Subject: Robotic lawn mower for our web shop

Hello,

We sell garden machines online and want a middle-priced robotic lawn mower for family gardens, 30,000 a year. Cost matters, but a returned machine costs us more than a somewhat better part. It travels by parcel service in one carton, so it may measure at most 720 x 500 x 280 mm and weigh 11 kg. Packed, it must survive a drop of 0.8 m, and it must not be able to start on the way. Owners should be able to change battery and blades with household tools.

It should mow a strip at least 180 mm wide, at a height that the owner sets by hand over at least 25 to 50 mm. We need 0.5 m/s, 1.5 hours of running per charge, slopes of 35 per cent and tree roots 20 mm high. It stays outdoors all season in sun and rain and gets hosed down: IP45.

Children and pets will be near it. It must meet EN 50636-2-107. An obvious stop control, and any attempt to lift the machine, must stop the blades within 2 seconds. It should feel an obstacle at no more than 20 N.

It must work with our existing dock, which feeds a boundary wire and a guide wire in the lawn. The dock has two sprung contacts, 90 mm apart and 100 mm above the ground, that supply 25.5 V at 2 A. Allow for contacts that sit 10 mm off in height and 20 mm off sideways. Either end of the mower may dock.

The maker moulds plastics and assembles by hand at benches. Its largest press takes a part of 700 x 500 mm in plan. Metal parts and electronics come from outside.

Regards

The designer's answer:

**What the garden asks of the drive**

I plan for 9.5 kg, or 93 N. On a 35 per cent slope the weight pulls back with 93 × 0.33 = 31 N. Rolling in grass adds about a tenth of the weight, 9 N. Two driven wheels of 110 mm radius then need 40 × 0.11 / 2 = 2.2 N m each. A bought 36 mm planetary gear motor gives 3 N m rated and 6 N m peak. At 52 rpm the mower runs at 0.6 m/s.

Wheels of 160 mm would need less torque, but a 20 mm root stops them sooner. Without a run-up, a driven wheel needs a grip of 0.88 to climb it at 160 mm, and 0.70 at 220 mm. I take 220 mm.

**Three points on uneven ground**

Two rear wheels steer by their speed difference, and one castor carries the nose, 353 mm ahead of the axle. Two castors would make four rigid feet, and on a hump one drive wheel could hang free. Three feet always stand. With about two thirds of the weight on a rear track of 388 mm, the support is still about 129 mm wide to each side at the centre of gravity. A 35 per cent side slope would tip the mower only if that centre lay above 129 / 0.35 = 370 mm, and the whole machine is 244 mm high.

The two gear motors lie in line across the hull and leave 58 mm between them. The battery, 45 mm wide, stands in that gap in its own bay, so pack and gear motors load the driven wheels.

**Cutting with 60 watts**

The pack holds 21.6 V × 4.4 Ah = 95 Wh. Over 1.5 hours that is 63 W for everything. A disc with three swinging razor blades suits this and is kinder to a foot or a stone. A rigid steel bar of 200 × 40 × 2 mm would hold about 18 J at 2,800 rpm, while one 3 g blade holds under 1 J and swings back. The blade pivots sit at 74 mm radius and the tips at 100 mm, so the cut is 200 mm wide. A 57 mm brushless motor drives the disc directly. A shield of 108 mm radius covers the blades down to their screws and moves with them. From the flank to the blade circle is about 115 mm.

**Cutting height in less than one turn**

The motor hangs in an acetal cup that slides in a bored drum with 0.3 mm of play. Keys stop it from turning. A screw with 3 mm lead would hold itself, but 35 mm of travel would take 12 turns and no plain dial could show the height. A 45 mm lead covers 25 to 60 mm in 280 degrees, with a click every 5 mm.

The price is that the screw runs back. About 1 kg of cutter turns it with 9.8 × 45 / 2π = 70 N mm before friction. The detent ball presses with about 10 N on 45 degree flanks at 25 mm radius, which holds about 250 N mm.

**Feeling obstacles**

A floating shell would sense all round, but the same shell has to carry the handle. I keep it rigid and hang a separate PP bumper under three flanged posts. Two springs hold it forward with 6.1 N, and Hall sensors see it after 2.5 mm, at about 9.9 N. Its slots open forward in a V at 45 degrees, so a push on the flank also drives it back.

At full speed the mower carries ½ × 9.5 × 0.6² = 1.7 J. Two rubber buffers of 55 N/mm, met after 4 mm, absorb this together with the springs in about 5.4 mm more at 590 N. That ends 0.6 mm before the slots do.

**Stopping when pressed or lifted**

The red button stands on the nose of a rocker under the shell. The rocker's tail lies inside the handle's grip, so a hand that lifts the mower works it too. Two magnets then rise from two separate sensor channels under the sealed lid, and no hole is needed. Either channel brakes all three motors through hardware until the power key is pressed. If somebody lifts the nose instead, a spring drives the castor 10 mm down, and a further channel brakes the blades.

**Keeping water out**

The wheel motors, boards and battery sit in an ABS tub; the blade motor stays outside it and is sealed by itself. The tub's lid closes on a hollow silicone seal, squeezed by 0.7 mm under 17 screws. The seal is soft, so the lid doesn't bow between them. The drum has an O-ring at its flange and one at its neck. The battery bay opens downward behind a foam gasket, and a membrane vents the hull.

Each wheel axle runs in two 6001 bearings behind a lip seal. With all the rear load, 62 N, on one wheel, the outer bearing sees 62 × 34 / 11 = 190 N, which is small for its size. At 6 N m the 3 mm key carries 6,000 / 4.6 = 1,300 N on about 10 mm², or 130 MPa, which steel takes. The wheel nut clamps a sintered steel hub against the axle's shoulder, steel on steel, so the plastic wheel can't creep loose.

**Docking backwards**

The nose gives way by 10 mm, so contacts there would move under the dock's springs. I put two stainless plates, 70 × 30 mm, on the rigid rear guard, centred 90 mm apart and 100 mm high. They leave 35 mm sideways and 15 mm in height for error.

**What 30,000 a year means for the parts**

Tools pay at this volume, so nearly all plastics are injection moulded, mostly with 3 mm walls and with draft. Seats for ball bearings, and the drum's guide, are bored afterwards because draft would spoil them. ASA suits the sunlit shell. PP goes where knocks land, and PA6-GF30 in wheels, bearing housings and the castor's fork and slider. The blade hub is die-cast zinc, the motor's flange die-cast aluminium to pass heat to the air, and gaskets are cut from foam. The shell, about 592 × 405 mm, fits the press.

Motors, pack, bearings, seals, lead screw, sensor modules, switches and connectors are bought.

**Cables and assembly**

Leads from bumper, shell and rear guard end in sealed M8 plugs on the lid, so each can come off for repair. The blade motor's cables make a slack turn round the lead screw to follow its travel.

Drive units are built at the bench and enter the tub from outside. Drum, cutter and castor follow, then boards, lid, battery and hatch. Bumper, rear guard and shell close the outside. Wheels and blade disc come last. Owners reach the battery through six hatch screws and two strap screws, and change the blades with a 3 mm hex key.

**Check against the brief**

- Size: met, 644 × 440 × 244 mm of 720 × 500 × 280. Wheel guards and their strips must keep within the 30 mm left on each side.
- Mass: met on the estimate of 9.5 kg, which leaves 1.5 kg for the changes below; to be weighed.
- Cutting width and height: met, 200 mm for 180 and 25 to 60 mm for 25 to 50.
- Speed: met, 0.6 m/s for 0.5. On a nearly empty pack, 60 × 18 / 24 = 45 rpm gives 0.52 m/s, so a faster gear may be needed under load.
- Slope: torque met, 2.2 of 3 N m. Grip on wet grass is to be tested, as it needs about 0.67; if the tyres slip, they must carry more weight.
- Roots: to be tested. The small castor needs a push of about 50 N, or a grip of 50 / 62 = 0.81 from rest, and must grow if it sticks. At a cut of 20 mm the blade screws would hang 17 mm above the ground and strike such a root. The lead screw's lower stop therefore ends the travel at 25 mm, where screws and shield hang 25 - 3 = 22 mm up. This is to be tried on soft soil, where the tyres' 9.5 mm lugs can sink in and lower the shield's middle by 9.5 × 161 / 353 = 4.3 mm, more than the 2 mm to spare. A shield edge that rides over roots has to be worked out.
- Run time: to be tested. It holds only if the average draw stays under 63 W, and the cutter alone can use 60 W in thick grass. If not, pack and bay must grow.
- IP45, EN 50636-2-107, the 2 second blade stop and the carton drop: to be tested. The standard can't be met before every lift stops the blades.
- Stop at any lift: sensed at the handle and the nose, missed at the tail and beside the wheels. With the castor still on the ground, only the inertial sensor can notice the tilt. The drive wheels must drop and brake the blades as the castor does, with flexible seals at their ports. A sprung mount that lets gear motor, bearing housing and wheel drop together has to be worked out.
- Touch at 20 N: met on the bumper's nose, with 9.9 N head on. On the flank, friction of 0.2 in the slots raises it to 9.9 × 1.2 / 0.8 = 15 N, or 18 N if dirt raises the friction to 0.3. Equally stiff springs with 10.7 N of preload would need about 22 N there. At 0.3 only 20 × 0.7 / 1.3 - 9.9 = 0.9 N is left for the drag of the bumper's own weight, so the flank isn't shown yet. The bumper must be weighed, and the springs softened if it drags more. Missed at the rear, at the wheels and above the bumper's top edge at 149 mm, where there is no contact sensor; there the mower relies on its encoders and inertial sensor. Pressure strips that trip below 20 N must cover the shell's slopes, the tail clear of its charging plates, and new wheel guards. How the guards are held outside the wheels, and how the strips are fixed and wired, has to be worked out.
- No start in transit: met, a key switch in the floor breaks the battery's line.
- Household tools: met, screwdriver and hex key. Dock contacts: met, 35 mm for 20 and 15 mm for 10. Press size: met, 592 × 405 mm of 700 × 500.
- Sun: the shell's ASA suits it; bumper, nose guard, rear guard and handle still need a UV-stabilised PP, and the height knob, wheels and tyres need UV-stabilised grades too.
- Boundary and guide wires: to be tested. Two coils on the board in the nose pick up their signal.
- Cost: not costed; to be done before release.

One more weak spot stays open until the buyer is asked: the central cutter leaves about 120 mm uncut along a wall. I don't accept that edges lower than the 50 mm skirt pass under the bumper and strike the castor at full speed, as a child's hand can reach the blades that way. A lower skirt would catch at the foot of a 35 per cent slope, which rises 0.35 × 129 = 45 mm between castor and skirt. Instead the blade shield reaches 3 mm below the blades, level with their screws; an edge 2 mm above the blades would leave them bare to a hand. The shield still stands 22 mm above the ground at the 25 mm cut and 57 mm at the 60 mm cut. A child's fingers fit under it at every height, so the risk to a hand remains and grows with the cut. A guard that stops a hand short of the blades, and a way to sense low edges, have to be worked out. The shield is to be tried in tall grass, and the manual tells owners to keep such edges outside the boundary wire.

To do next:

1. Work out the dropping drive wheels, the pressure strips with their wheel guards, the guard against hands, the shield edge that rides over roots and the sensing of low edges, which the model that follows still lacks.
2. Try lifts, touches and a dummy child's hand on a prototype.
3. Hold its release for all changes named above and for these trials.

design.py (build123d, millimetres) builds the pieces and their assembly, and ends with product, the parts list, where each made piece names the folder of its shop programs. Its other words: bodies: what moves as one, the first standing still; joins: how the copies of a body hold; joints: a tree, each at 0 in the pose drawn; after: joints that move first; stops: copies that meet at the end of a range; couples: gears, screws, belts and cables; followers: pushed along until they touch; rolls: how it runs on the floor; springs: their two ends; cables: drawn only; order: each copy with the way it comes from, and how far; show: about six seconds of the product at work; along: threaded on before the wire is fixed; bends: pressed aside as the other moves; yearly: how many are made in a year; spec: the ratings, loads, sizes and flows of such a product; turn: leaves its place by turning; drives: what moves each axis; tools: tool points with their payload; unit: two parts of one bought reducer or screw. Part 1 of 4:

FILE: design.py
"""Robotic lawn mower. The origin lies on the ground under the middle of the rear axle; the nose points to -x."""

import functools
import math

from build123d import *


WALL = 3
SIDES = (-1, 1)  # left, right
FAR = 700  # beyond the machine, for cuts
PILOT, CLEAR, BOSS = 3.4, 4.5, 8.4  # for thread-forming screws 4.2
SMALL_PILOT, SMALL_CLEAR, SMALL_BOSS = 2.3, 3.2, 6  # for thread-forming screws 2.9
INSERT_D, INSERT_L = 5, 6  # brass insert M4
SEAT_GRIP = 0.04  # interference of a bearing in plastic

# Drive wheel; heights count outward from its inner face
TYRE_R, TREAD_R, RIM_R, FACE_R = 110, 100.5, 96.5, 84.5
AXLE_Z = TYRE_R
WHEEL_Y, WHEEL_W = 173, 42
LUGS, LUG_ROOT, LUG_TIP = 26, 13, 5  # in each of two staggered rows
RIM_KEYS = 13
PADS, PAD_ANGLE, PAD_TOP = 3, 117, 40.5
PAD = [(18, 0, 36), (27, 22, 9), (74, 28.5, 9), (82, 0, 58)]
CAP = [(25, -9), (25, 9)]  # the corners of one lobe
CAP_SEAT, CAP_BORE, NUT_SEAT, CAP_LEDGE = 36, 26, 26, 29
WHEEL_HUB_D, WHEEL_HUB_L, WHEEL_HUB_WINGS, WHEEL_SPIGOT, WHEEL_WASHER = 18, 9, (26, 9), 16, (8.4, 20, 1.5)  # the steel hub

# Shell. A plan is its right half, from nose to tail: x, y, corner radius
WAIST = [(-468, 0, 500), (-461, 88, 75), (-330, 192, 240), (-220, 202, 700), (28, 202, 80), (113, 149, 70), (116, 0, 900)]
TAIL = [(-40, 160, 20), (125, 160, 60)]
SHELL_LOW, TAIL_LOW, CREASE, TOP, BEVEL = 154, 132, 176, 223, 57
ARCH_IN, ARCH_OUT, ARCH_Y, ARCH_END = 125.5, 130.5, 156.5, 37
CUTTER_X = -192
PANEL = [(CUTTER_X - 56, 128, 8), (CUTTER_X + 56, 128, 8)]
PLINTH, PANEL_TOP, PANEL_SCREW_Y = 225.5, 228, 110
KNOB_W, KNOB_LOW, KNOB_TOP = 66, 228.5, 244
DETENT_R, DETENTS, DETENT_FLANK, BALL_D, BALL_Z, DETENT_SEAT = 25, 9, 45, 5, 227.2, 215  # a click for each 5 mm of height
SCALE_R, TICK = 43, (3, 1.2, 0.4)  # the height scale has a tick for each click, the higher the cut the longer
PANEL_DOT = (-150, -23)
HUB_D, HUB_END, HUB_CLIP, SQUARE = 12, 218, PLINTH - 4.6, 6  # the knob's hub, the face its circlip runs on, the lead screw's end
SHELL_RIBS, REAR_RIB_X = (-345, -262), -5
KEY_AT = (CUTTER_X, 76)
STOP_X, STOP_LOW, STOP_TOP, COLLAR_TOP = -104, 228, 243.5, 229
STOP = [(STOP_X - 21, 42, 6), (STOP_X + 21, 42, 6)]
STOP_POSTS, STOP_POST_D, STOP_POST_HOLE = [(STOP_X, s * 25) for s in SIDES], 7.7, 10  # they carry the button on its lever
PIVOT_X, PIVOT_Z, PIVOT_D, STOP_ANGLE = -30, 212.5, 5, 3  # the stop lever's hinge
LEVER_FRONT, LEVER_KNEE, LEVER_Y, LEVER_WALL = -112, 50, 32, 2.5
PIVOT_SCREWS, PIVOT_SEAT = [(PIVOT_X + 6.2, s * (LEVER_Y + 8)) for s in SIDES], PIVOT_Z - PIVOT_D / 2 - 0.15
STOP_MAGNETS, STOP_MAGNET_Z = [(28, s * 18) for s in SIDES], 183
RAIN_AT, RAIN_TOP, ELECTRODES = (-110, -116), 227.5, (-6, 6)
HANDLE = [(-77, 62, 9), (80, 62, 14), (97, 42, 14)]
HANDLE_TOP, HANDLE_LOW, HANDLE_FOOT = 227, 207, 212
GRIP_X, GRIP_Y, GRIP_KNEE, GRIP_TOP = (48, 57, 86, 101), (42, 37), 221.5, 229.5  # the raised pad on the handle: its foot and its top
HANDLE_SCREWS = [(x, s * 44) for x in (-45, 38) for s in SIDES]
POCKET_X, POCKET_Y, POCKET_FLOOR, PADDLE_SILL = 58, 45, 177, 203  # room for four fingers under the handle
BADGE = [(-307, 40, 4), (-290, 40, 4)]

# Bumper, nose guard and rear guard
BUMPER = [(-472, 0, 500), (-464, 89, 75), (-330, 192, 240), (-220, 202, 700), (-40, 202, 40)]
SKIRT, SHOULDER, BUMPER_TOP, FLARE = 50, 119, 149, 12
CHEEK = [(-505, 0, 600), (-498, 108, 80), (-350, 206, 260)]  # the raised band round the nose
CHEEK_ROOT = [(-473.5, 0, 500), (-465, 90, 75), (-346, 181, 240), (-288, 194.5, 20), (-258, 182, 10)]
CHEEK_SPREAD, CHEEK_LEDGE, SEAM_Y = 6.5, 138, 128
SEAM = [(SKIRT - 2, -436), (SHOULDER, -434), (BUMPER_TOP + 2, -413)]  # height, and x where the seams meet the bumper's own face
NOTCH = [(-420, 48), (-440, 99), (-520, 99), (-520, 48)]
RIB_PITCH, GROOVE, GROOVE_LOW, FINGER_PITCH = 30, 2.4, 77, 24
BUMPER_RIBS, WING_RIBS, OUTRIGGER_Y = range(-380, -190, 36), (-163, -148, -133), 188
NOSE_SCREWS = [(s * y, z) for y, z in ((18, 96), (70, 84)) for s in SIDES]  # y, z
NOSE_SEAT_X = -492
SONAR_X, SONAR_Y, SONAR_Z = -499, 45, 100
BUMP, SIDESTEP, SWAY = 10, 5, 1  # the bumper's travel back and aside, and its swing in degrees
POSTS, POST_D, POST_SPIGOT, POST_HIGH = [(-440, 0), (-152, -178), (-152, 178)], 10, (7.2, 2.7), 5.8
SPRING_Y, SPRING_Z, SPRING_FRONT, SPRING_BACK, SPRING_TAB, DECK_BACK = 42, 140, -443, -419, 20, -428
BUFFER_X, BUFFER_Y, BUFFER_Z, BUFFER, BUFFER_WALL = -446, 15, 111, (20, 25), 2.8  # rubber stops, which the bumper meets after 4
LAWN_SENSORS = [(-435, s * 82) for s in SIDES]  # under the bumper's deck, 82 ahead of where the castor treads
BUMP_MAGNETS, MAGNET_SEAT, MAGNET_TOP, GATE_PAD = [(-433, s * 31) for s in SIDES], 150, 155, (-452, 24)
REAR = [(0, 158, 20), (135, 158, 60)]
REAR_LOW, REAR_SHOULDER, REAR_FRONT, REAR_FLARE = 46, 123, 50, 3.3
REAR_SCREWS, REAR_RIBS = [(101, s * y) for y in (25, 108) for s in SIDES], (-80, 0, 80)
CONTACT, CONTACT_Y, CONTACT_Z, STUD_PITCH, CHARGE_HOLES = (30, 70, 1), 45, 100, 40, [(116, s * 38) for s in SIDES]  # the plates that back into the dock

# Sealed chassis
TUB = [(-410, 60, 30), (-305, 136, 120), (90, 136, 30)]
FLOOR, STEP, RIM, LUG_LOW = 45, 100, 146, 131.5
WELL_R, BAY_FRONT = 114, -125
LID_DECK, LID_TOP = 180, 211
HUMP = [(-250, 62, 25), (-128, 62, 25)]
LID_DIP, DIP_Z = [(POCKET_X - 7, POCKET_Y + 8, 6), (120, POCKET_Y + 8, 6)], POCKET_FLOOR - 9  # under the finger pocket
LID_SCREWS = [(x, s * y) for x, y in ((-396, 83), (-340, 124), (-265, 146.5), (-185, 146.5), (-120, 146.5), (-55, 146.5), (55, 146.5), (100.5, 80)) for s in SIDES]
LID_SCREWS += [(LID_SCREWS[-1][0], 0)]  # between the towers that the handle pulls on
LID_SEAL, LID_GROOVE = (3.2, 3, 0.6), 2.3  # the seal's width, free height and wall; its groove's depth
TOWERS = [(x, s * y, z) for x, y, z in ((-378, 109, 184), (-222, 162, 188), (106, 55, 164)) for s in SIDES]  # where the shell stands
LID_SOCKETS = {"left lawn": (-300, -38), "left sonar": (-300, -14), "right sonar": (-300, 14), "right lawn": (-300, 38), "shell": (-30, -100), "charge": (44, 106)}
SOCKET_HOLE, PLUG_SEAT, PLUG_L = 10.2, LID_DECK - 3.5, 28  # for M8 panel sockets and their plugs
LEAD_D, SENSOR_LEAD_D, WIRE_D = 4, 3.5, 1.6
LID_RIBS, VENT_AT = (-365, -330, -275, -110, -55, -5), (62, 72)
BAY = [(-62, 23, 5), (68, 23, 5)]
RECESS = [(-66, 40, 8), (72, 40, 8)]
HATCH = [(-75, 58, 10), (81, 58, 10)]
BAY_LOW, BAY_TOP, BATTERY_X = 51, 127, 3
SOCKET_X, SOCKET_SEAT, SOCKET_SCREW_Y, POLES = -50, 137, 14, (-4, 0, 4)  # the battery's connector
BATTERY = (129, 45, 74)
SCALLOPS, SCALLOP_TOP = [(-42, 39.5, 7), (-14, 39.5, 7)], BAY_LOW + 22  # for finger and thumb, beside the pack
BAY_KEY_Y, BAY_KEY_X = 12, -57.5  # a rib that only the pack's grooved end passes
HATCH_SCREWS = [(x, s * 50) for x in (-60, 3, 66) for s in SIDES]
STRAP_Y, SHEET = 33.5, 1.5
HATCH_GAP, PORT_GAP, FOAM, SPACER_D = 2, 1, 1.5, 7.5  # spacers keep these gaps; the foam in them is half as thick again when free
ISOLATOR_AT, ISOLATOR_WELL, ISOLATOR_Z, ISOLATOR_D, ISOLATOR_FLATS = (52, -103), 40, FLOOR + 28, 19, 17  # the key switch, sunk in the floor
SLEEVE_D, SLEEVE_L, SENSOR_D, SENSOR_BODY, SENSOR_L = 20, 10, 16, 13.5, 26

# Drive unit; heights count outward from the centre plane
PAD_Y, PORT_D, PORT_SCREWS = 146, 54, [(u * 36, v * 17) for u in SIDES for v in SIDES]
MOTOR_Y, MOTOR_PCD, PLATE_PCD, PLATE_D, PLATE = 139.5, 28, 43, 52, 1.2
FLANGE, FLANGE_R = (84, 46, 6), 31
HOUSING_Y, HOUSING_END = PAD_Y + PORT_GAP, 185.5
BEARING_Y, SEAL_Y, SEAL_D = (156, 167), 178, 30  # bearings 6001, 12 x 28 x 8, and a shaft seal 12 x 30 x 7
AXLE_D, AXLE_START, PIN_Y, AXLE_SHOULDER, AXLE_END = 12, 143, 190, 196, 211
SHAFT_KEY, SHAFT_KEY_Z, KEYSEAT, KEYWAY, KEYWAY_END = (3, 10), 5, 2.2, 5.4, 155  # DIN 6885 B 3 x 3 x 10, as gear motors have it on a shaft of 8

# Cutter, drawn at 40 of its 25 to 60 mm of height
BLADE_Z, LIFT, SINK, LEAD = 40, 20, 15, 45  # any lower, and the blade screws would strike a root of 20
KNOB_TURN, KNOB_SINK = 360 * LIFT / LEAD, 360 * SINK / LEAD  # to the highest and to the lowest cut, together less than one turn
BLADES, BLADE_R, BLADE, BLADE_EYE = 3, 74, (35, 18, 0.6), 9
DISC_R, DISC_LOW, DISC_SEAT, HUB_TOP, HUB_SCREW_R = 85, 41, 51, 58, 11.5
SHIELD_R, SHIELD_TOP, SHIELD_BORE = 108, 67, 80
MOTOR_SEAT, MOTOR_FLANGE_R, BLADE_MOTOR_PCD, BLADE_MOTOR_L = 70, 53, 46, 43
CUP_R, CUP_TOP, CUP_SCREW_R, NUT_PCD = 38, 164, 48, 26
DRUM_BORE, CUP_RUNS_FROM, CUP_KEY = 2 * CUP_R + 0.3, MOTOR_SEAT + 10, (4, 2, 36)  # cup and bore are parallel; the keys' width, height and length
WIPER_R, WIPER_LOW, WIPER_H = 44.5, STEP + 0.5, 5
DRUM_ROOF, DRUM_SCREW_R, DRUM_SEAT_R, NECK_D, NECK_TOP = 188, 55, 47, 27, 207
DRUM_SCREW_COUNT, DRUM_FLANGE, DRUM_RING_SEAT = 8, 3.5, 1.45  # the flange's thickness, and the depth of the O-ring's seat under it
NECK_RING_Z = 193.5
CORDS, GROMMETS, CORD_HOLE = [(18, s * 18) for s in SIDES], [(20, s * 20) for s in SIDES], 16  # where the motor's cables and their plugs pass cup and drum
SCREW_LOW, SCREW_TOP = 139, 240

# Castor
CASTOR_R, CASTOR_W, TRAIL = 42, 36, 25
STEM_X, STEM_D, STEM_LOW, STEM_TOP = -378, 8, 84, 128
SLIDER_LOW, SLIDER_TOP, SLIDER_R, WING_Y, DROP = 97, 134, 13.5, 18.5, 10
STEM_BEARINGS = (SLIDER_LOW, 118)  # bearings 608, 8 x 22 x 7
BRACE_Y, NOSE_RIB = 8, 18  # the two ribs that brace the castor's tower, and the height of the cross rib they end on
FORK_W, RETAINER = 47, (40, 82, 6)
FORK_Y, CROWN, CROWN_LOW, RETAINER_Y = 19.4, 91, 86, 33

# Boards: middle x, height of the seat, length, width, screws and plugs from the middle
BOARD = 1.6
MAIN_X, MAIN_Z, MAIN_SIZE = 18, 138, (112, 158)
MAIN_CORNERS, MAIN_MIDDLE = [(u * 50, v * 72) for u in SIDES for v in SIDES], [(u * 37, 0) for u in SIDES]
MAIN_SCREWS = MAIN_CORNERS + MAIN_MIDDLE
MAIN_PLUGS = {"battery": (-47, 0), "phases": (-47, 24), "halls": (-47, 48), "nose": (-47, -24), "stop": (-47, -48), "left": (-28, -71), "right": (-28, 71), "charge": (16, 71)}
NOSE_X, NOSE_Z, NOSE_SIZE = -370, 143, (64, 96)
NOSE_BOARD_SCREWS = [(u * 24, v * 39) for u in SIDES for v in SIDES]
NOSE_RIB_X = NOSE_X + NOSE_BOARD_SCREWS[-1][0]
NOSE_PLUGS = {"main": (25, 0), "left lawn": (25, -27), "left sonar": (25, -15), "right sonar": (25, 15), "right lawn": (25, 27)}
STOP_BOARD_X, STOP_BOARD_Z, STOP_SIZE = STOP_MAGNETS[0][0], 174, (36, 80)
STOP_BOARD_SCREWS = [(11, s * 34) for s in SIDES]
STOP_PLUGS = {"main": (-12, 12), "shell": (-6, 34)}


def tan(degrees):
    return math.tan(math.radians(degrees))


def polar(radius, count, start=0):
    return [(radius * math.cos(a), radius * math.sin(a)) for a in (math.radians(start + 360 * k / count) for k in range(count))]


def outline(half, z=0, inset=0):
    """The closed, symmetric plan at height z, drawn in by inset."""
    ring = [*half, *((x, -y, r) for x, y, r in reversed(half) if y)]
    spots, arcs = [Vector(x, y, z) for x, y, _ in ring], []
    for k, spot in enumerate(spots):
        come, go = (spot - spots[k - 1]).normalized(), (spots[(k + 1) % len(spots)] - spot).normalized()
        bend = math.acos(come.dot(go)) / 2
        inward = Vector(come.Y + go.Y, -come.X - go.X).normalized()
        corner, radius = spot + inward * (inset / math.cos(bend)), max(ring[k][2] - inset, 1)
        reach = radius * math.tan(bend)
        arcs.append((corner - come * reach, corner + inward * (radius / math.cos(bend) - radius), corner + go * reach))
    return Wire([e for k, arc in enumerate(arcs) for e in (Edge.make_line(arcs[k - 1][2], arc[0]), Edge.make_three_point_arc(*arc))])


def stack(half, *levels):
    """A body through one plan at several levels (height, inset)."""
    return Solid.make_loft([outline(half, z, inset) for z, inset in levels], ruled=True)


def blended(body, z, radius):
    """The body with its crease at height z rounded."""
    return body.fillet(radius, [e for e in body.edges() if abs(e.start_point().Z - z) + abs(e.end_point().Z - z) < 0.01])


def peg(d, root, tip, draft=0.6):
    """A boss or core pin along z, d across at its tip and wider toward its root."""
    seat = Plane((0, 0, root), x_dir=(1, 0, 0), z_dir=(0, 0, tip - root))
    length = abs(tip - root)
    return Solid.make_cone(d / 2 + length * tan(draft), d / 2, length, seat) if draft else Solid.make_cylinder(d / 2, length, seat)


def rib(length, thick, root, tip, draft=0.6):
    """A wall along x that stands from root to tip, thick at its tip."""
    more = 2 * abs(tip - root) * tan(draft)
    return Solid.make_loft([Wire.make_rect(length + m, thick + m, Plane.XY.offset(z)) for z, m in ((root, more), (tip, 0))], ruled=True)


def block(x0=-FAR, x1=FAR, y0=-FAR, y1=FAR, z0=-FAR, z1=FAR):
    return Solid.make_box(x1 - x0, y1 - y0, z1 - z0, Plane((x0, y0, z0)))


def section(points, plane=Plane.XZ):
    """A face from corner points; on the XZ plane they are radius and height, for a revolve."""
    return Face(Wire.make_polygon([plane.from_local_coords(p) for p in points]))


def both(body):
    return [body, body.mirror(Plane.XZ)]


def barrel(radius, y0, y1):
    """A cylinder about the rear axle."""
    return Solid.make_cylinder(radius, y1 - y0, Plane((0, y0, AXLE_Z), x_dir=(0, 0, -1), z_dir=(0, 1, 0)))


def facing_forward(x, y, z):
    """A place whose z points to the nose."""
    return Location((x, y, z), (0, -90, 0))


def flatted(d, mouth, floor):
    """The core pin of a D bore for an 8 mm shaft with a flat at 7."""
    return peg(d, mouth, floor) & rib(2 * d - 2, 2 * d, mouth, floor).moved(Pos(-d / 2, 0))


def bearing_seat(d, mouth, floor, bored):
    """The seat of an outer ring with its lead-in: as bored, or as moulded with stock and draft."""
    seat = peg(d - SEAT_GRIP, mouth, floor, 0) if bored else peg(d - 0.6, mouth, floor, 1)
    return seat + peg(d - 0.6, mouth, mouth + math.copysign(0.9, floor - mouth), 30)


def ribbed_seat(d, mouth, floor):
    """The core pin of a press seat: a drafted bore with six straight ribs, which the bush crushes by 0.1, and a lead-in."""
    ribs = [rib(2 * d, 0.6, floor, mouth).moved(Rot(0, 0, turn)) for turn in (0, 60, 120)]
    return peg(d + 0.2, mouth, floor, 0.6) - ribs + peg(d - 0.1, mouth, floor, 0) + peg(d - 0.15, mouth, mouth + math.copysign(0.6, floor - mouth), 25)


GEARBOX_SCREWS, PLATE_SCREWS = polar(MOTOR_PCD / 2, 4), polar(PLATE_PCD / 2, 4, 45)
DRUM_SCREWS = polar(DRUM_SCREW_R, DRUM_SCREW_COUNT, 180 / DRUM_SCREW_COUNT)  # their bosses pass between the cup's ears
SIDE_FRAMES = [Rot(0, 0, turn) * Location((0, 0, AXLE_Z), (90, 0, 0)) for turn in (0, 180)]  # z runs outward along the axle


# ---------------------------------------------------------------- Shell and what stands on it


@functools.cache
def before_arch_end():
    """All that lies ahead of the plane in which the wheel arches end."""
    edge = [(ARCH_END + (AXLE_Z + ARCH_IN - z) * tan(4), z) for z in (0, 300)]
    return Solid.extrude(section([(-FAR, 0), *edge, (-FAR, 300)], Plane.XZ.offset(FAR)), (0, 2 * FAR, 0))


def shell_side(z, wall=0):
    return z, (z - CREASE) * tan(2) + wall


@functools.cache
def shell_body(wall=0):
    """The wedge and its tail; with wall, the room inside."""
    slope = BEVEL / (TOP - CREASE)
    roof = lambda z: (z, (z - CREASE) * slope + wall * math.hypot(1, slope))
    knee = CREASE - wall * (math.hypot(1, slope) - 1) / (slope - tan(2))
    front = stack(WAIST, shell_side(SHELL_LOW - wall, wall), roof(knee), roof(TOP - wall))
    tail = stack(WAIST, roof(TAIL_LOW - 10), roof(TOP - wall))
    tail &= stack(TAIL, (TAIL_LOW - wall, wall - wall * tan(1)), (TOP + 5, wall + (TOP + 5 - TAIL_LOW) * tan(1)))
    return (front & before_arch_end()) + (tail - before_arch_end())


def arch():
    """The right wheel arch as a solid, flush with the shell's side."""
    with BuildPart() as part:
        add(barrel(ARCH_OUT, ARCH_Y - 6, 210))
        split(bisect_by=Plane((0, ARCH_Y, TOP - 10), z_dir=(0, 1, -tan(2))))
        split(bisect_by=Plane((0, WAIST[3][1], CREASE), z_dir=(0, -1, -tan(2))))
        fillet(part.faces().sort_by(Axis.Y)[0].edges(), 2)
        add(before_arch_end() & block(z0=SHELL_LOW), mode=Mode.INTERSECT)
    return part.part


def well_wall():
    """The wall that closes the right wheel's well, inboard and in front."""
    x0, x1, thick = -ARCH_OUT - 1, ARCH_END + 20, 4.2
    plan = [(x0, ARCH_Y - 0.2), (x1, ARCH_Y - 0.2), (x1, ARCH_Y + 4), (x0 + thick, ARCH_Y + 4), (x0 + thick, 210), (x0, 210)]
    with BuildPart() as part:
        extrude(section(plan, Plane.XY.offset(AXLE_Z + ARCH_OUT + 2)), 95, dir=(0, 0, -1), taper=0.6)
        add(before_arch_end(), mode=Mode.INTERSECT)
    return part.part


def finger_pocket(wall=0):
    """The room for a hand under the handle, which drains to the rear."""
    body = stack([(POCKET_X, POCKET_Y, 8), (150, POCKET_Y, 8)], (POCKET_FLOOR - 12, -wall), (TOP + 2, -wall - 1))
    return body.split(Plane((POCKET_X, 0, POCKET_FLOOR - wall), z_dir=(tan(4), 0, 1)))


def paddle_notch():
    """Where the stop lever reaches into the finger pocket."""
    return rib(10, 2 * LEVER_Y + 3, TOP + 2, PADDLE_SILL, 3).moved(Pos(POCKET_X - 1, 0))


def pivot_slot():
    """The cradles' slot, which washers close from below."""
    r = PIVOT_D / 2 + 0.15
    with BuildPart() as slot:
        with BuildSketch(Plane.XZ):
            with Locations((PIVOT_X, PIVOT_Z)):
                Circle(r)
                Polygon((-r, 0), (-r - 0.1, -5), (r + 0.1, -5), (r, 0), align=None)
        extrude(amount=LEVER_Y + 13, both=True)
    return slot.part


def make_shell():
    with BuildPart() as room:
        add(shell_body(WALL))
        add(both(barrel(ARCH_OUT - WALL, ARCH_Y + 2, 197) & before_arch_end()))
        add([*both(well_wall()), finger_pocket(WALL)], mode=Mode.SUBTRACT)
        add(stack(PANEL, (TOP - WALL - 1, -6.5), (PLINTH - WALL, 0)))
    with BuildPart() as shell:
        add(shell_body())
        add(both(arch()))
        add(stack(PANEL, (TOP - 1, -7.5), (PLINTH, -1)))  # plinth of the top panel
        add(room.part, mode=Mode.SUBTRACT)
        add([*both(barrel(ARCH_IN, 190, 220) & before_arch_end()), finger_pocket(), paddle_notch()], mode=Mode.SUBTRACT)
        add(stack(STOP, (TOP - 1, -4.6), (COLLAR_TOP, -2.6)) - stack(STOP, (TOP - 2, -1.1), (COLLAR_TOP + 1, -1.25)))  # collar of the stop button
        add(at(STOP_POSTS, peg(STOP_POST_HOLE + 3.4, TOP - 1, TOP + 2.5)))  # seats of its springs
        cradles = [*at([(PIVOT_X, s * y) for s in SIDES for y in (LEVER_Y + 1.3, PIVOT_SCREWS[1][1])], rib(PIVOT_D + 7, 1.8, TOP - 1, PIVOT_SEAT)), *at(PIVOT_SCREWS, peg(BOSS, TOP - 1, PIVOT_SEAT))]
        add(cradles)  # of the stop lever
        add([pivot_slot(), *at(PIVOT_SCREWS, peg(PILOT, PIVOT_SEAT, TOP - WALL))], mode=Mode.SUBTRACT)
        add(stack(BADGE, (TOP - 0.5, 0.3), (TOP + 0.5, -0.3)), mode=Mode.SUBTRACT)
        add([peg(BOSS, TOP, z).moved(Pos(x, y)) & shell_body(WALL / 2) for x, y, z in TOWERS])  # bosses that stand on the lid
        add([peg(PILOT, z, z + 15).moved(Pos(x, y)) for x, y, z in TOWERS], mode=Mode.SUBTRACT)
        with Locations(HANDLE_SCREWS):  # wells for the handle's bosses
            add(peg(BOSS + 5.6, TOP - 1, HANDLE_FOOT - WALL, 1))
            add([peg(BOSS + 0.4, TOP + 1, HANDLE_FOOT, 1), peg(CLEAR, TOP, HANDLE_FOOT - 5, 0)], mode=Mode.SUBTRACT)
        with Locations([(CUTTER_X, s * PANEL_SCREW_Y) for s in SIDES]):
            add(peg(SMALL_BOSS, PLINTH - 1, PLINTH - 11))
            add(peg(SMALL_PILOT, PLINTH, PLINTH - 9), mode=Mode.SUBTRACT)
        with Locations((CUTTER_X, 0)):  # the knob's bearing, with the seat of its O-ring
            add(peg(HUB_D + 8, PLINTH - 1, HUB_CLIP))
            add(peg(HUB_D + 3.3, PLINTH, PLINTH - 2.6), mode=Mode.SUBTRACT)
        ribs = [rib(2 * FAR, 1.6, TOP - 1, TOP - 10).moved(Location((x, 0), 90)) for x in SHELL_RIBS]
        ribs += [rib(160, 1.6, TOP - 1, TOP - 10).moved(Pos(SHELL_RIBS[1] - 80, s * 60)) for s in SIDES]
        ribs += [rib(1.6, 120, TOP - 1, TOP - 10).moved(Pos(REAR_RIB_X, s * (LEVER_Y + 64))) for s in SIDES]
        add([body & (shell_body(WALL / 2) & block(y0=-150, y1=150)) for body in ribs])
        deck_holes = [(CUTTER_X, 0, HUB_D + 0.7), (CUTTER_X - DETENT_R, 0, BALL_D + 4.7), (*KEY_AT, 18), (STOP_X, 0, 6)]  # knob, detent, key, the collar's drain
        deck_holes += [(x, y, STOP_POST_HOLE) for x, y in STOP_POSTS] + [(RAIN_AT[0], RAIN_AT[1] + y, 3.4) for y in ELECTRODES]
        add([peg(d, PLINTH + 1, TOP - 5, 0).moved(Pos(x, y)) for x, y, d in deck_holes], mode=Mode.SUBTRACT)
        with Locations((-273, 0)):
            add(peg(2, TOP + 1, TOP - 5, 0), mode=Mode.SUBTRACT)  # pinhole behind the badge
    return shell.part


def make_top_panel():
    with BuildPart() as panel:
        add(stack(PANEL, (PLINTH, 0), (PANEL_TOP - 1, 0.03), (PANEL_TOP, 1.2)))
        tab = [(CUTTER_X - 8, PANEL[0][1] + 4, 2), (CUTTER_X + 8, PANEL[0][1] + 4, 2)]  # a lifting tab at each side
        add(stack(tab, (PLINTH, 0), (PANEL_TOP - 0.5, 0.6)))
        with Locations([(CUTTER_X, s * PANEL_SCREW_Y) for s in SIDES]):
            add(peg(9, PANEL_TOP - 1, PANEL_TOP + 1, 30))  # rim round the screw
            add([peg(6.4, PANEL_TOP + 2, PANEL_TOP - 0.5, 2), peg(SMALL_CLEAR, PANEL_TOP, TOP, 0)], mode=Mode.SUBTRACT)
        with Locations((CUTTER_X - DETENT_R, 0)):  # socket of the detent
            add(peg(BALL_D + 4, PLINTH + 1, DETENT_SEAT - 2))
            add(peg(BALL_D + 0.1, PANEL_TOP + 1, DETENT_SEAT), mode=Mode.SUBTRACT)
        with Locations((CUTTER_X, 0)):
            add(peg(HUB_D + 1.2, PANEL_TOP + 1, TOP, 0), mode=Mode.SUBTRACT)
        for k in range(1, DETENTS):  # the height scale, from 25 to 60 mm
            with Locations(Location((CUTTER_X, 0, PANEL_TOP), 180 + KNOB_TURN - k * 360 / DETENTS) * Pos(SCALE_R, 0)):
                Box(TICK[0] + k, TICK[1], TICK[2], align=(Align.MIN, Align.CENTER, Align.MAX), mode=Mode.SUBTRACT)
        with Locations((*PANEL_DOT, PANEL_TOP - TICK[2])):
            add(ring(3.4, 6, 1), mode=Mode.SUBTRACT)
        with Locations(KEY_AT):  # for a panel push button of 12
            add(peg(12.2, PANEL_TOP + 1, TOP, 0), mode=Mode.SUBTRACT)
    return panel.part


def make_height_knob():
    plan = [(-KNOB_W / 2, KNOB_W / 2, 16), (KNOB_W / 2, KNOB_W / 2, 16)]
    roof = KNOB_TOP - 2.5
    with BuildPart() as knob:
        add(blended(stack(plan, (KNOB_LOW, 0), (KNOB_LOW + 2, 0.04), (KNOB_LOW + 3, 0.8), (KNOB_TOP, 1.2)), KNOB_TOP, 2.5))
        add(stack(plan, (KNOB_LOW - 1, 3), (roof, 3.4)), mode=Mode.SUBTRACT)
        track = [(DETENT_R - 1.2, KNOB_LOW), (DETENT_R + 1.2, KNOB_LOW), (DETENT_R + 1.45, roof + 1), (DETENT_R - 1.45, roof + 1)]
        revolve(section(track), Axis.Z)  # detent track
        with PolarLocations(DETENT_R, DETENTS, 180):
            apex = BALL_Z + BALL_D / 2 / math.cos(math.radians(DETENT_FLANK))
            notch = section([(-3, apex - 3 * tan(DETENT_FLANK)), (3, apex - 3 * tan(DETENT_FLANK)), (0, apex)], Plane.YZ.offset(-2))
            add(Solid.extrude(notch, (4, 0, 0)), mode=Mode.SUBTRACT)
        add([peg(HUB_D, roof + 1, HUB_END + 0.5), peg(HUB_D - 0.6, HUB_END + 0.5, HUB_END, 30)])  # hub
        add([peg(8.2, HUB_END, roof) & rib(SQUARE + 0.2, SQUARE + 0.2, HUB_END, roof), peg(SQUARE + 0.6, HUB_END - 0.1, HUB_END + 1.2, 45)], mode=Mode.SUBTRACT)  # slides on the lead screw's square
        revolve(section([(5.75, HUB_CLIP - 1.25), (7, HUB_CLIP - 1.25), (7, HUB_CLIP), (5.75, HUB_CLIP)]), Axis.Z, mode=Mode.SUBTRACT)  # groove for DIN 471 12
        with Locations((-KNOB_W / 2 + 11, 0, KNOB_TOP)):
            Box(8, 1.6, 1, mode=Mode.SUBTRACT)  # index tick
    return knob.part


def make_stop_button():
    roof = STOP_TOP - 2.5
    with BuildPart() as cap:
        add(stack(STOP, (STOP_LOW, 0), (COLLAR_TOP + 2, 0.1), (STOP_TOP - 2, 1.6), (STOP_TOP, 4)))
        add(stack(STOP, (STOP_LOW - 1, 2.4), (COLLAR_TOP + 2, 2.5), (roof, 4)), mode=Mode.SUBTRACT)
        with Locations(STOP_POSTS):  # they pass the shell without touching it
            add(peg(STOP_POST_D, roof + 1, TOP - WALL))
            add(peg(PILOT - 0.3, TOP - WALL, roof), mode=Mode.SUBTRACT)
    return cap.part


def lever_line(down=0):
    """The stop lever's top from nose to tail, or a line so far under it. Pressed, its paddle lies against the inside of the handle's grip."""
    pivot, roof, bend = Vector(PIVOT_X, PIVOT_Z), GRIP_TOP - WALL, GRIP_X[2] - 1.5
    paddle = [pivot + (Vector(spot) - pivot).rotate(Axis.Z, -STOP_ANGLE) for spot in ((GRIP_X[1] + 6, roof), (bend, roof), (bend + 8.5, roof - 4.6))]
    return [(x, z - down) for x, z, *_ in [(LEVER_FRONT, PIVOT_Z + LEVER_WALL), (LEVER_KNEE, PIVOT_Z + LEVER_WALL), *paddle]]


def make_stop_lever():
    """A rocker under the shell. The button on its nose or a hand under its tail lifts its two magnets away from the stop board."""
    top, low, side, foot = PIVOT_Z + LEVER_WALL, PIVOT_Z - 9.5, LEVER_Y - 1.4, STOP_MAGNET_Z - 1.2
    bay = PIVOT_X - STOP_X - 10
    with BuildPart() as lever:
        extrude(section(lever_line() + lever_line(LEVER_WALL)[::-1]), LEVER_Y, both=True)
        add(Solid.make_cylinder(PIVOT_D / 2, 2 * LEVER_Y + 21, Plane((PIVOT_X, -LEVER_Y - 10.5, PIVOT_Z), z_dir=(0, 1, 0))) - block(y0=1 - LEVER_Y, y1=LEVER_Y - 1))  # trunnions
        add(at([((LEVER_FRONT + LEVER_KNEE - 2) / 2, s * side) for s in SIDES], rib(LEVER_KNEE - LEVER_FRONT - 4, 1.6, top - 1, low)))
        add(at([(x, 0) for x in (PIVOT_X - bay, PIVOT_X, STOP_MAGNETS[0][0])], rib(1.6, 2 * side, top - 1, low)))
        add([rib(math.hypot(bay, 2 * side) - 1, 1.6, top - 1, low).moved(Location((PIVOT_X - bay / 2, 0), s * math.degrees(math.atan2(2 * side, bay)))) for s in SIDES])  # against twist
        add([*at(STOP_POSTS, peg(13.4, top - 1, TOP - WALL)), *at(STOP_MAGNETS, peg(13.6, top - 1, foot))])
        add(at(STOP_POSTS, peg(8.6, PIVOT_Z - 1, TOP - 2 * WALL), peg(CLEAR, PIVOT_Z, TOP, 0)), mode=Mode.SUBTRACT)
        add(at(STOP_MAGNETS, peg(10.2, top + 1, STOP_MAGNET_Z), peg(4, top, foot - 1, 0)), mode=Mode.SUBTRACT)  # the magnets lie on a floor, and can't drop onto the lid
    return lever.part


def make_rain_sensor():
    plan = [(-10.5, 13, 7), (10.5, 13, 7)]
    with BuildPart() as base:
        add(blended(stack(plan, (TOP, 0), (TOP + 1.2, 0.03), (RAIN_TOP, 0.6)), RAIN_TOP, 1.2))
        add(stack(plan, (TOP - 1, 2), (RAIN_TOP - 2, 2.2)), mode=Mode.SUBTRACT)
        with Locations([(0, y) for y in ELECTRODES]):
            add(peg(6.6, RAIN_TOP - 1, TOP))
            add(peg(3.2, RAIN_TOP + 1, TOP - 1, 0), mode=Mode.SUBTRACT)
    return base.part


def grip_body(wall=0):
    """The pad that runs over the handle's rear edge and down its lip; with wall, the room inside."""
    foot, top = [(x, GRIP_Y[0], 5) for x in GRIP_X[::3]], [(x, GRIP_Y[1], 5) for x in GRIP_X[1:3]]
    return Solid.make_loft([outline(foot, HANDLE_LOW - wall, wall), outline(foot, GRIP_KNEE - 0.6 * wall, wall + 0.3), outline(top, GRIP_TOP - wall, 0.45 * wall)], ruled=True)


def make_handle():
    roof = HANDLE_TOP - WALL
    with BuildPart() as handle:
        add([stack(HANDLE, (HANDLE_LOW, -0.5), (TOP - 2, 0), (HANDLE_TOP, 9)), grip_body()])
        add([stack(HANDLE, (HANDLE_LOW - 1, 2.6), (TOP - 3.5, 3), (roof, 9.5)), grip_body(WALL)], mode=Mode.SUBTRACT)
        with Locations([(64, s * (POCKET_Y + 3)) for s in SIDES]):
            add(rib(40, 1.6, roof + 0.5, HANDLE_LOW - 6))  # struts onto the tail
        add(shell_body().moved(Pos(0.2, 0, 0)), mode=Mode.SUBTRACT)
        with Locations(HANDLE_SCREWS):
            add(peg(BOSS, roof + 1, HANDLE_FOOT))
            add(peg(PILOT, HANDLE_FOOT, roof), mode=Mode.SUBTRACT)
    return handle.part


# ---------------------------------------------------------------- Bumper and guards


@functools.cache
def bumper_body(wall=0, top=BUMPER_TOP, low=SKIRT):
    slope = FLARE / (BUMPER_TOP - SHOULDER)
    side = lambda z: (z, wall - FLARE - (SHOULDER - z) * tan(1))
    knee = SHOULDER - wall * 0.2
    return blended(stack(BUMPER, side(low), side(knee), (top, side(knee)[1] + (top - knee) * slope)), knee, 18 - wall)


@functools.cache
def cheek_body(wall=0, foot=((SKIRT, -1.3),)):
    """The raised band: it runs round the nose and ends on each flank in a slanted ramp. foot: its levels under the shoulder."""
    def plan(z):
        end = -269 + (SHOULDER + 2 - z) * (0.43 if z < SHOULDER else 0.6)
        y = CHEEK[-1][1] + (end - CHEEK[-1][0]) * tan(CHEEK_SPREAD)
        return [*CHEEK, (end, y, 14), (end + 42, y - 14, 12)]

    levels = [*foot, (SHOULDER - 1, wall), (SHOULDER + 5 - 0.2 * wall, 1.2 + wall), (CHEEK_LEDGE - 0.8 * wall, 8 + 0.7 * wall)]
    return Solid.make_loft([*(outline(plan(z), z, inset) for z, inset in levels), outline(CHEEK_ROOT, CHEEK_LEDGE + 5.5 - wall, 0.4 * wall)], ruled=True)


def corner_notch():
    with BuildPart() as cut:
        with BuildSketch(Plane.XZ.offset(1 - SEAM_Y)) as side:
            Polygon(*NOTCH, align=None)
            fillet(side.vertices().group_by(Axis.Y)[-1].sort_by(Axis.X)[-1], 20)
        extrude(amount=150, dir=(0, 1, 0))
    return cut.part


def finger_gaps():
    """The gaps between the guard fingers of the chin."""
    gap = lambda y: Solid.extrude(section([(y - 6, SKIRT - 2), (y + 6, SKIRT - 2), (y + 3, SKIRT + 5), (y - 3, SKIRT + 5)], Plane.YZ.offset(-520)), (120, 0, 0))
    return [gap((k - 4.5) * FINGER_PITCH) for k in range(10)]


def nose_recess(aside=0, back=0):
    """The room between the seams, which the nose guard fills; grown aside and back by so much."""
    def plan(z, x):
        y = SEAM_Y + aside + (z - 75) * tan(0.6)
        return Wire.make_polygon([(-530, -y, z), (x + back, -y, z), (x + back, y, z), (-530, y, z)])

    return Solid.make_loft([plan(z, x) for z, x in SEAM], ruled=True)


def post_slot(long):
    """A slot that opens forward in a V, so that a blow from the side also drives the bumper back."""
    with BuildSketch() as slot:
        Polygon((0, 0), (-SIDESTEP, SIDESTEP), (2 - long, SIDESTEP), (-long, 0), (2 - long, -SIDESTEP), (-SIDESTEP, -SIDESTEP), align=None)
        offset(amount=POST_D / 2 + 0.15)
    return slot.sketch


def make_bumper():
    deck, rebate = BUMPER_TOP - WALL, WALL + 0.3
    outer = (bumper_body() + cheek_body()) - (nose_recess() - bumper_body(rebate, BUMPER_TOP + 5, SKIRT - 5))
    room = bumper_body(WALL, deck, SKIRT - 1) + cheek_body(WALL, ((SKIRT - 1, WALL - 1.3),))
    room -= nose_recess(WALL, WALL) - bumper_body(rebate + WALL, BUMPER_TOP + 5, SKIRT - 5)
    clear = stack(BUMPER, (SKIRT + 10, -8), (deck + 1, 13))
    room -= [rib(FAR, 1.1, deck + 1, SKIRT + 12).moved(Location((x, 0), 90)) - clear for x in BUMPER_RIBS]
    edge = OUTRIGGER_Y + SIDESTEP + 0.5  # past the end of the swing these ribs bear on the tub's outriggers
    clear = stack(BUMPER, (SKIRT + 3, -6), (STEP, BUMPER[-1][1] - edge - 0.5), (deck + 1, BUMPER[-1][1] - edge))
    room -= [rib(FAR, 1.1, deck + 1, SKIRT + 5).moved(Location((x, 0), 90)) - clear for x in WING_RIBS]
    with BuildPart() as opening:  # the deck is narrow but for five ears
        add(stack(BUMPER, (deck - 1, 16), (BUMPER_TOP + 1, 16)))
        add([block(x1=-441), block(x1=DECK_BACK, y0=-56, y1=56), *both(block(x0=-178, y0=160)), *at(LAWN_SENSORS, peg(SLEEVE_D + 6, deck - 2, TOP, 0))], mode=Mode.SUBTRACT)
    with BuildPart() as bumper:
        add(outer)
        add([room, opening.part], mode=Mode.SUBTRACT)
        add([barrel(ARCH_IN, -FAR, FAR), block(x0=-100)], mode=Mode.SUBTRACT)
        add([*both(corner_notch()), *finger_gaps()], mode=Mode.SUBTRACT)
        for spot, long in zip(POSTS, (BUMP, BUMP + 4, BUMP + 4)):
            extrude(Pos(*spot, deck) * post_slot(long), WALL, dir=(0, 0, 1), mode=Mode.SUBTRACT)
        with Locations([(SPRING_FRONT - 1.5, s * SPRING_Y) for s in SIDES]):  # spring tabs
            add(rib(WALL, SPRING_TAB, deck + 1, SPRING_Z - 4.8, 0))
        with Locations(LAWN_SENSORS):  # their sockets
            add(peg(SLEEVE_D + 5, deck + 1, deck - SLEEVE_L, 1))
            add([peg(SLEEVE_D - 0.15, deck - SLEEVE_L, deck, 1), peg(SENSOR_D - 2, deck - 1, BUMPER_TOP + 1, 0)], mode=Mode.SUBTRACT)
        with Locations(BUMP_MAGNETS):  # seats and spigots for ring magnets 20 x 10 x 5
            add([rib(3, 17, BUMPER_TOP - 1, MAGNET_SEAT), peg(9.5, BUMPER_TOP - 1, MAGNET_TOP)])
            add(peg(PILOT - 0.3, MAGNET_TOP, deck), mode=Mode.SUBTRACT)
        add(peg(4.4, BUMPER_TOP - 1, MAGNET_TOP).moved(Pos(*GATE_PAD)))
        behind = bumper_body(rebate + WALL / 2)
        add([peg(BOSS, -25, 0).moved(facing_forward(NOSE_SEAT_X, y, z)) - behind for y, z in NOSE_SCREWS])
        add(nose_holes(), mode=Mode.SUBTRACT)
    return bumper.part


def nose_holes():
    """The pilots of the nose guard's screws and the holes for the sonars."""
    pilots = [peg(PILOT - 0.4, 0, -26).moved(facing_forward(NOSE_SEAT_X, y, z)) for y, z in NOSE_SCREWS]
    return pilots + [peg(SENSOR_BODY + 1.5, 0, -26).moved(facing_forward(NOSE_SEAT_X, s * SONAR_Y, SONAR_Z)) for s in SIDES]


def nose_body(wall=0):
    """The front of the raised band, tucked in under the nose."""
    return cheek_body(wall, ((56 + wall, 24), (65 + 0.8 * wall, 4 + 0.65 * wall), (73 + 0.3 * wall, wall - 0.8)))


def corner_window():
    return Solid.make_loft([Wire.make_rect(44 + m, 26 + m, Plane((x, 100, 83), x_dir=(0, 1, 0), z_dir=(1, 0, 0))) for x, m in ((-510, 2), (-440, -1))], ruled=True)


def between_seams():
    """The nose guard's width, which narrows toward the nose."""
    plan = [(x, s * (SEAM_Y - 0.4 + (x - SEAM[-1][1]) * tan(0.8))) for x, s in ((-560, -1), (-360, -1), (-360, 1), (-560, 1))]
    return Solid.extrude(section(plan, Plane.XY), (0, 0, TOP))


def make_nose_guard():
    skin = lambda wall: bumper_body(wall, BUMPER_TOP + wall, 100) + nose_body(wall)
    with BuildPart() as guard:
        add(skin(0) & (between_seams() & nose_recess(WALL, -0.3)))
        add([nose_body(WALL), bumper_body(WALL, BUMPER_TOP + 1)], mode=Mode.SUBTRACT)
        add(both(corner_window()), mode=Mode.SUBTRACT)
        beneath = skin(1)
        for y in ((k - 3.5) * RIB_PITCH for k in range(8)):  # the grooves between the ribs
            add(block(-520, -400, y - GROOVE / 2, y + GROOVE / 2, SHOULDER if abs(y) > 60 else GROOVE_LOW, 160) - beneath, mode=Mode.SUBTRACT)
        inside = nose_body(WALL / 2)
        wells = [facing_forward(NOSE_SEAT_X, y, z) for y, z in NOSE_SCREWS]
        add([peg(14, 20, 0, 1).moved(well) & inside for well in wells])
        add([hole.moved(well) for well in wells for hole in (peg(9, 20, WALL, 1), peg(CLEAR, 5, -1, 0))], mode=Mode.SUBTRACT)
        sockets = [facing_forward(SONAR_X, s * SONAR_Y, SONAR_Z) for s in SIDES]
        add([peg(SLEEVE_D + 5, 10, -SLEEVE_L - 2, 1).moved(socket) & inside for socket in sockets])
        bores = (peg(SLEEVE_D + 0.2, 10, 0, 15), peg(SLEEVE_D - 0.15, 0, -SLEEVE_L, 1), peg(SENSOR_D - 2, 0, -20, 0))
        add([bore.moved(socket) for socket in sockets for bore in bores], mode=Mode.SUBTRACT)
    return guard.part


def stud_holes():
    """For the studs of the charging contacts."""
    spots = [s * CONTACT_Y + u * STUD_PITCH / 2 for s in SIDES for u in SIDES]
    return [peg(CLEAR + 0.1, 4, -FAR, 0).moved(facing_forward(REAR[-1][0], y, CONTACT_Z)) for y in spots]


def rear_body(wall=0):
    """The rear guard as a solid; with wall, the room inside."""
    low = REAR_LOW - wall, wall - (REAR_SHOULDER - REAR_LOW + wall) * tan(REAR_FLARE)
    if wall:
        return stack(REAR, low, (REAR_SHOULDER - 1.4, wall - 1.4 * tan(REAR_FLARE)), (LUG_LOW - wall, 12))
    return blended(stack(REAR, low, (REAR_SHOULDER, 0), (LUG_LOW, 11)), REAR_SHOULDER, 3)


def make_rear_guard():
    ribs = [rib(60, 1.1, LUG_LOW, REAR_LOW + 14).moved(Pos(TUB[-1][0] + 32, y)) for y in REAR_RIBS]  # they take a knock to the tub's back
    with BuildPart() as guard:
        add(rear_body())
        add(rear_body(WALL) - ribs, mode=Mode.SUBTRACT)
        add([block(x1=REAR_FRONT), stack(TUB, (LUG_LOW - 5, -1), (LUG_LOW + 1, -1))], mode=Mode.SUBTRACT)
        with Locations(REAR_SCREWS):
            add(peg(CLEAR, LUG_LOW + 1, LUG_LOW - 5, 0), mode=Mode.SUBTRACT)
        with Locations([(x, y) for x, y, _ in TOWERS[-2:]]):  # the driver's way to the shell's screws
            add(peg(14, LUG_LOW + 1, LUG_LOW - 5, 0), mode=Mode.SUBTRACT)
        add([*stud_holes(), *at(CHARGE_HOLES, peg(9, LUG_LOW + 1, LUG_LOW - 5, 0))], mode=Mode.SUBTRACT)  # the contacts' wires pass with their terminals on
    return guard.part


CONTACT_STUDS, CONTACT_CORNER, STUD_D, STUD_L = [(0, s * STUD_PITCH / 2) for s in SIDES], 4, 4, 16


def make_charging_contact():
    with BuildPart() as plate:
        with BuildSketch():
            RectangleRounded(*CONTACT[:2], CONTACT_CORNER)
            with Locations(CONTACT_STUDS):
                Circle(STUD_D / 2, mode=Mode.SUBTRACT)
        extrude(amount=CONTACT[2])
    return plate.part


def make_bumper_post():
    """A flanged bush under which the bumper slides."""
    under, r, low = WALL + 0.3, POST_SPIGOT[0] / 2, -POST_SPIGOT[1]
    with BuildPart() as post:
        revolve(section([(CLEAR / 2, low), (r - 0.3, low), (r, low + 0.3), (r, 0), (POST_D / 2, 0), (POST_D / 2, under), (15, under), (15, POST_HIGH), (CLEAR / 2, POST_HIGH)]), Axis.Z)
    return post.part


# ---------------------------------------------------------------- Drive wheel


def rim_key():
    """One of the ribs that lock the tyre to the rim."""
    return rib(3, 3, 0, WHEEL_W - 6).moved(Pos(RIM_R, 0))


def make_tyre():
    """Moulded over the wheel."""
    side, middle = WHEEL_W - 4, WHEEL_W / 2
    with BuildPart() as tyre:
        revolve(section([(RIM_R + 0.5, 0), (TREAD_R - 0.2, 0), (TREAD_R + 0.2, middle), (TREAD_R - 0.2, WHEEL_W - 2), (TREAD_R - 2.2, WHEEL_W), (FACE_R + 0.6, WHEEL_W), (FACE_R - 0.3, WHEEL_W - 1), (FACE_R, side), (RIM_R, side)]), Axis.Z)
        for start, way in ((0, 1), (180 / LUGS, -1)):
            root = [(TREAD_R - 1.5, s * (LUG_ROOT / 2 + 0.5), z) for s, z in ((-1, middle), (1, middle), (1, middle + way * 19), (-1, middle + way * 19))]
            tip = [(r, s * w, z) for r, s, w, z in ((TYRE_R, -1, LUG_TIP / 2, middle), (TYRE_R, 1, LUG_TIP / 2, middle), (TYRE_R - 0.4, 1, LUG_TIP / 2 - 0.2, middle + way * 16), (TYRE_R - 0.4, -1, LUG_TIP / 2 - 0.2, middle + way * 16))]
            with PolarLocations(0, LUGS, start):
                add(Solid.make_loft([Wire.make_polygon(root), Wire.make_polygon(tip)], ruled=True))
        with PolarLocations(0, RIM_KEYS):
            add(rim_key(), mode=Mode.SUBTRACT)
    return tyre.part


def cap_windows():
    """The windows into which the cap's hooks snap."""
    return [rib(7.2, 4.3, NUT_SEAT - 4, CAP_LEDGE).moved(Pos(0, s * (CAP_BORE / 2 + 1.35))) for s in SIDES]


def wheel_hub_plan(grow=0):
    """A round with two wings, which drive the wheel."""
    with BuildSketch() as plan:
        Circle(WHEEL_HUB_D / 2 + grow)
        SlotOverall(*(size + 2 * grow for size in WHEEL_HUB_WINGS))
        fillet([v for v in plan.vertices() if 1 < abs(v.Y) and abs(math.hypot(v.X, v.Y) - WHEEL_HUB_D / 2 - grow) < 0.01], 0.6)
    return plan.sketch


PIN_SLOT, PIN_SLOT_FLOOR, HUB_BORES, SPIGOT_L = 4.1, PIN_Y + 2.5, (AXLE_D + 0.1, 8.2), WALL - 0.05

def make_wheel_hub():
    """The wheel nut clamps this against the axle's shoulder, and the wheel's web only by the 0.05 that the spigot is short."""
    low = AXLE_SHOULDER - WHEEL_HUB_L
    with BuildPart() as hub:
        extrude(Pos(0, 0, low) * wheel_hub_plan(), WHEEL_HUB_L, dir=(0, 0, 1))
        add(peg(WHEEL_SPIGOT, AXLE_SHOULDER, AXLE_SHOULDER + SPIGOT_L, 0))
        add([peg(HUB_BORES[0], low, AXLE_SHOULDER, 0), peg(HUB_BORES[1], low, AXLE_END, 0), block(y0=-PIN_SLOT / 2, y1=PIN_SLOT / 2, z1=PIN_SLOT_FLOOR)], mode=Mode.SUBTRACT)
    return hub.part


def make_wheel():
    step, bore, seat, spigot = WHEEL_W - 4, CAP_BORE / 2, NUT_SEAT - WALL, WHEEL_SPIGOT / 2 - 0.04
    face = [(RIM_R + 0.5, 0), (RIM_R, step), (FACE_R, step), (FACE_R - 0.3, WHEEL_W - 1), (81, WHEEL_W - 1), (77, 33), (28, CAP_SEAT), (bore + 0.6, CAP_SEAT), (bore + 0.1, CAP_SEAT - 0.5), (bore, NUT_SEAT), (spigot, NUT_SEAT)]
    back = [(spigot, seat + 0.4), (spigot + 0.4, seat), (bore + 2.4, seat), (bore + 2.6, CAP_SEAT - WALL), (28, CAP_SEAT - WALL), (78.8, 30), (81.5, step - WALL), (RIM_R - WALL, step - WALL), (RIM_R - WALL + 0.5, 0)]
    with BuildPart() as wheel:
        revolve(section(face + back), Axis.Z)
        with PolarLocations(0, PADS):  # the polished pads, cored from behind
            add(blended(stack(PAD, (CAP_SEAT - 4, -0.6), (PAD_TOP, 0.3)), PAD_TOP, 1.2) - Solid.revolve(section([(0, 0), (90, 0), (90, 31.5), (77, 31.5), (28, 34.5), (0, 34.5)]), 360, Axis.Z))
            add(stack(PAD, (28, 2.2), (PAD_TOP - 2.7, 2.8)), mode=Mode.SUBTRACT)
        with PolarLocations(0, RIM_KEYS):
            add(rim_key())
        revolve(section([(18.5, 6), (20.3, 6), (20.55, CAP_SEAT - 2), (18.25, CAP_SEAT - 2)]), Axis.Z)  # labyrinth ring
        for turn in (-12, 12):  # ribs behind each spoke
            with PolarLocations(0, PADS, 180 / PADS + turn):
                add(rib(RIM_R - 21.5, 1.6, 36, 16).moved(Pos((RIM_R + 17.5) / 2, 0)) & Solid.revolve(section([(0, 0), (99, 0), (99, 36), (80.5, 36), (78, 31.5), (28, 34.5), (0, 34.5)]), 360, Axis.Z))
        mouth, (long, wide) = seat - WHEEL_HUB_L, (size / 2 + 2.2 for size in WHEEL_HUB_WINGS)
        add([peg(WHEEL_HUB_D + 4.6, seat, mouth), stack([(x, wide, wide - 0.5) for x in (-long, long)], (seat, -0.1), (mouth, 0))])  # socket of the steel hub
        socket = Solid.make_loft([(Pos(0, 0, z) * wheel_hub_plan(grow)).wire() for z, grow in ((seat, 0.02), (mouth + 0.5, 0.11), (mouth, 0.5))], ruled=True)
        add([socket, *cap_windows()], mode=Mode.SUBTRACT)
    return wheel.part


def cap_plan():
    with BuildSketch() as plan:
        with BuildLine():
            tips = [Vector(*p).rotate(Axis.Z, 180 / PADS + 360 * k / PADS) for k in range(PADS) for p in CAP]
            for k in range(PADS):
                Line(tips[2 * k], tips[2 * k + 1])
                ThreePointArc(tips[2 * k + 1], Vector(16.2, 0).rotate(Axis.Z, 360 * (k + 1) / PADS), tips[(2 * k + 2) % len(tips)])
        make_face()
        fillet(plan.vertices(), 5)
    return plan.sketch


def make_wheel_cap():
    roof, r, tip = WHEEL_W - 2.5, CAP_BORE / 2 - 0.15, NUT_SEAT + 0.5
    spigot = [(r - 1.4, roof + 1), (r - 1.3, CAP_SEAT - 4), (r - 0.4, CAP_SEAT - 4), (r, CAP_SEAT - 3.3), (r + 0.1, roof + 1)]
    hook = [(r - 1.4, roof + 1), (r - 1.2, tip), (r - 0.15, tip), (r + 0.7, CAP_LEDGE - 0.9), (r + 0.7, CAP_LEDGE - 0.6), (r, CAP_LEDGE + 0.1), (r, CAP_SEAT), (r + 0.85, CAP_SEAT), (r + 0.9, roof + 1)]
    with BuildPart() as cap:
        extrude(Pos(0, 0, CAP_SEAT) * cap_plan(), WHEEL_W - CAP_SEAT, taper=1)
        fillet(cap.edges().group_by(Axis.Z)[-1], 1.5)
        extrude(Pos(0, 0, CAP_SEAT) * offset(cap_plan(), -1.6, mode=Mode.PRIVATE), roof - CAP_SEAT, taper=1, mode=Mode.SUBTRACT)
        add(Solid.revolve(section(spigot), 360, Axis.Z) - rib(10, 2 * CAP_BORE, NUT_SEAT, WHEEL_W))
        add(Solid.revolve(section(hook), 360, Axis.Z) & rib(6, 2 * CAP_BORE, WHEEL_W, NUT_SEAT))  # two hooks, which let go at 45 degrees
    return cap.part


# ---------------------------------------------------------------- Sealed chassis


@functools.cache
def tub_body(wall=0):
    """The tub, deep at the drive bay and shallow over cutter and castor; with wall, the room inside."""
    side = lambda z: (z, wall + (RIM - z) * tan(1.5))
    with BuildPart() as body:
        add(blended(stack(TUB, side(FLOOR + wall), side(RIM + wall)), FLOOR + wall, 5 - wall))
        with Locations((CUTTER_X, 0)):
            add(peg(2 * (WELL_R + wall), FLOOR - 1, STEP + wall, 1.5), mode=Mode.SUBTRACT)
        with Locations((BAY_FRONT + wall - 200, 0)):
            add(rib(400, 400, FLOOR - 1, STEP + wall, 1.5), mode=Mode.SUBTRACT)
    return body.part


def web(x, y, thick, root, tip, inset=1.5):
    """A rib or plate from x, y to the nearest point of the tub's wall."""
    spot = Vector(x, y)
    way = outline(TUB, 0, inset).distance_to_with_closest_points(spot)[1] - spot
    return rib(way.length, thick, root, tip).moved(Location(spot + way / 2, math.degrees(math.atan2(way.Y, way.X))))


def at(spots, *bodies):
    """Copies of the bodies at each spot."""
    return [body.moved(Pos(*spot)) for spot in spots for body in bodies]


def shifted(x, spots):
    return [(x + u, v) for u, v in spots]


def slider_body(low, high, grow):
    """The castor slider's outline, a tube with two wings, grown by so much at its top."""
    with BuildPart() as body:
        add(peg(2 * (SLIDER_R + grow), low, high))
        wing = 5 + grow
        add(stack([(-wing, WING_Y + wing, wing - 0.2), (wing, WING_Y + wing, wing - 0.2)], (low, (low - high) * tan(0.6)), (high, 0)))
    return body.part


def port_holes():
    """What the slide of a motor port forms, counted outward along the axle."""
    return [peg(PORT_D, PAD_Y + 1, 128), *at(PORT_SCREWS, peg(PILOT, PAD_Y, PAD_Y - 10.5))]


def spring_troughs():
    """The room of the bumper's springs, open to the front."""
    return at([((SPRING_FRONT + SPRING_BACK - 3) / 2, s * SPRING_Y) for s in SIDES], rib(SPRING_BACK - SPRING_FRONT + 3, 10.6, RIM + 1, SPRING_Z - 5.2))


def buffer_bracket():
    """A wall under the shelf with a slot for each buffer's stud; the ribs behind it hold the nuts."""
    low, lean = BUFFER_Z - BUFFER[0] / 2, BUFFER[0] / 2 * tan(0.6)
    with BuildPart() as bracket:
        add(rib(BUFFER_WALL - 2 * lean, 2 * BUFFER_Y + BUFFER[0], RIM - 1, low).moved(Pos(BUFFER_X + BUFFER_WALL / 2, 0)))
        with BuildSketch(Plane.YZ.offset(BUFFER_X - 1)):
            with Locations([(s * BUFFER_Y, BUFFER_Z) for s in SIDES]):
                Circle(3.2)
                Polygon((-3.2, 0), (-3.5, -12), (3.5, -12), (3.2, 0), align=None)
        extrude(amount=BUFFER_WALL + 2, mode=Mode.SUBTRACT)
        ribs = [((BUFFER_X + TUB[0][0] + 3.6) / 2, s * BUFFER_Y + u * 6.3) for s in SIDES for u in SIDES]
        add(at(ribs, rib(TUB[0][0] - BUFFER_X + 1, 1.8, RIM - 1, low)))
    return bracket.part


def castor_braces():
    """Two ribs that tie the castor's tower to the front wall and slope down behind it to the cross rib."""
    brace = rib(2 * (NOSE_RIB_X - STEM_X), 1.8, STEP + 1, SLIDER_TOP).moved(Pos(STEM_X - 0.5, 0))
    slope = Plane((NOSE_RIB_X, 0, STEP + NOSE_RIB - 2), z_dir=(-tan(40), 0, -1))
    return at([(0, s * BRACE_Y) for s in SIDES], brace.split(slope))
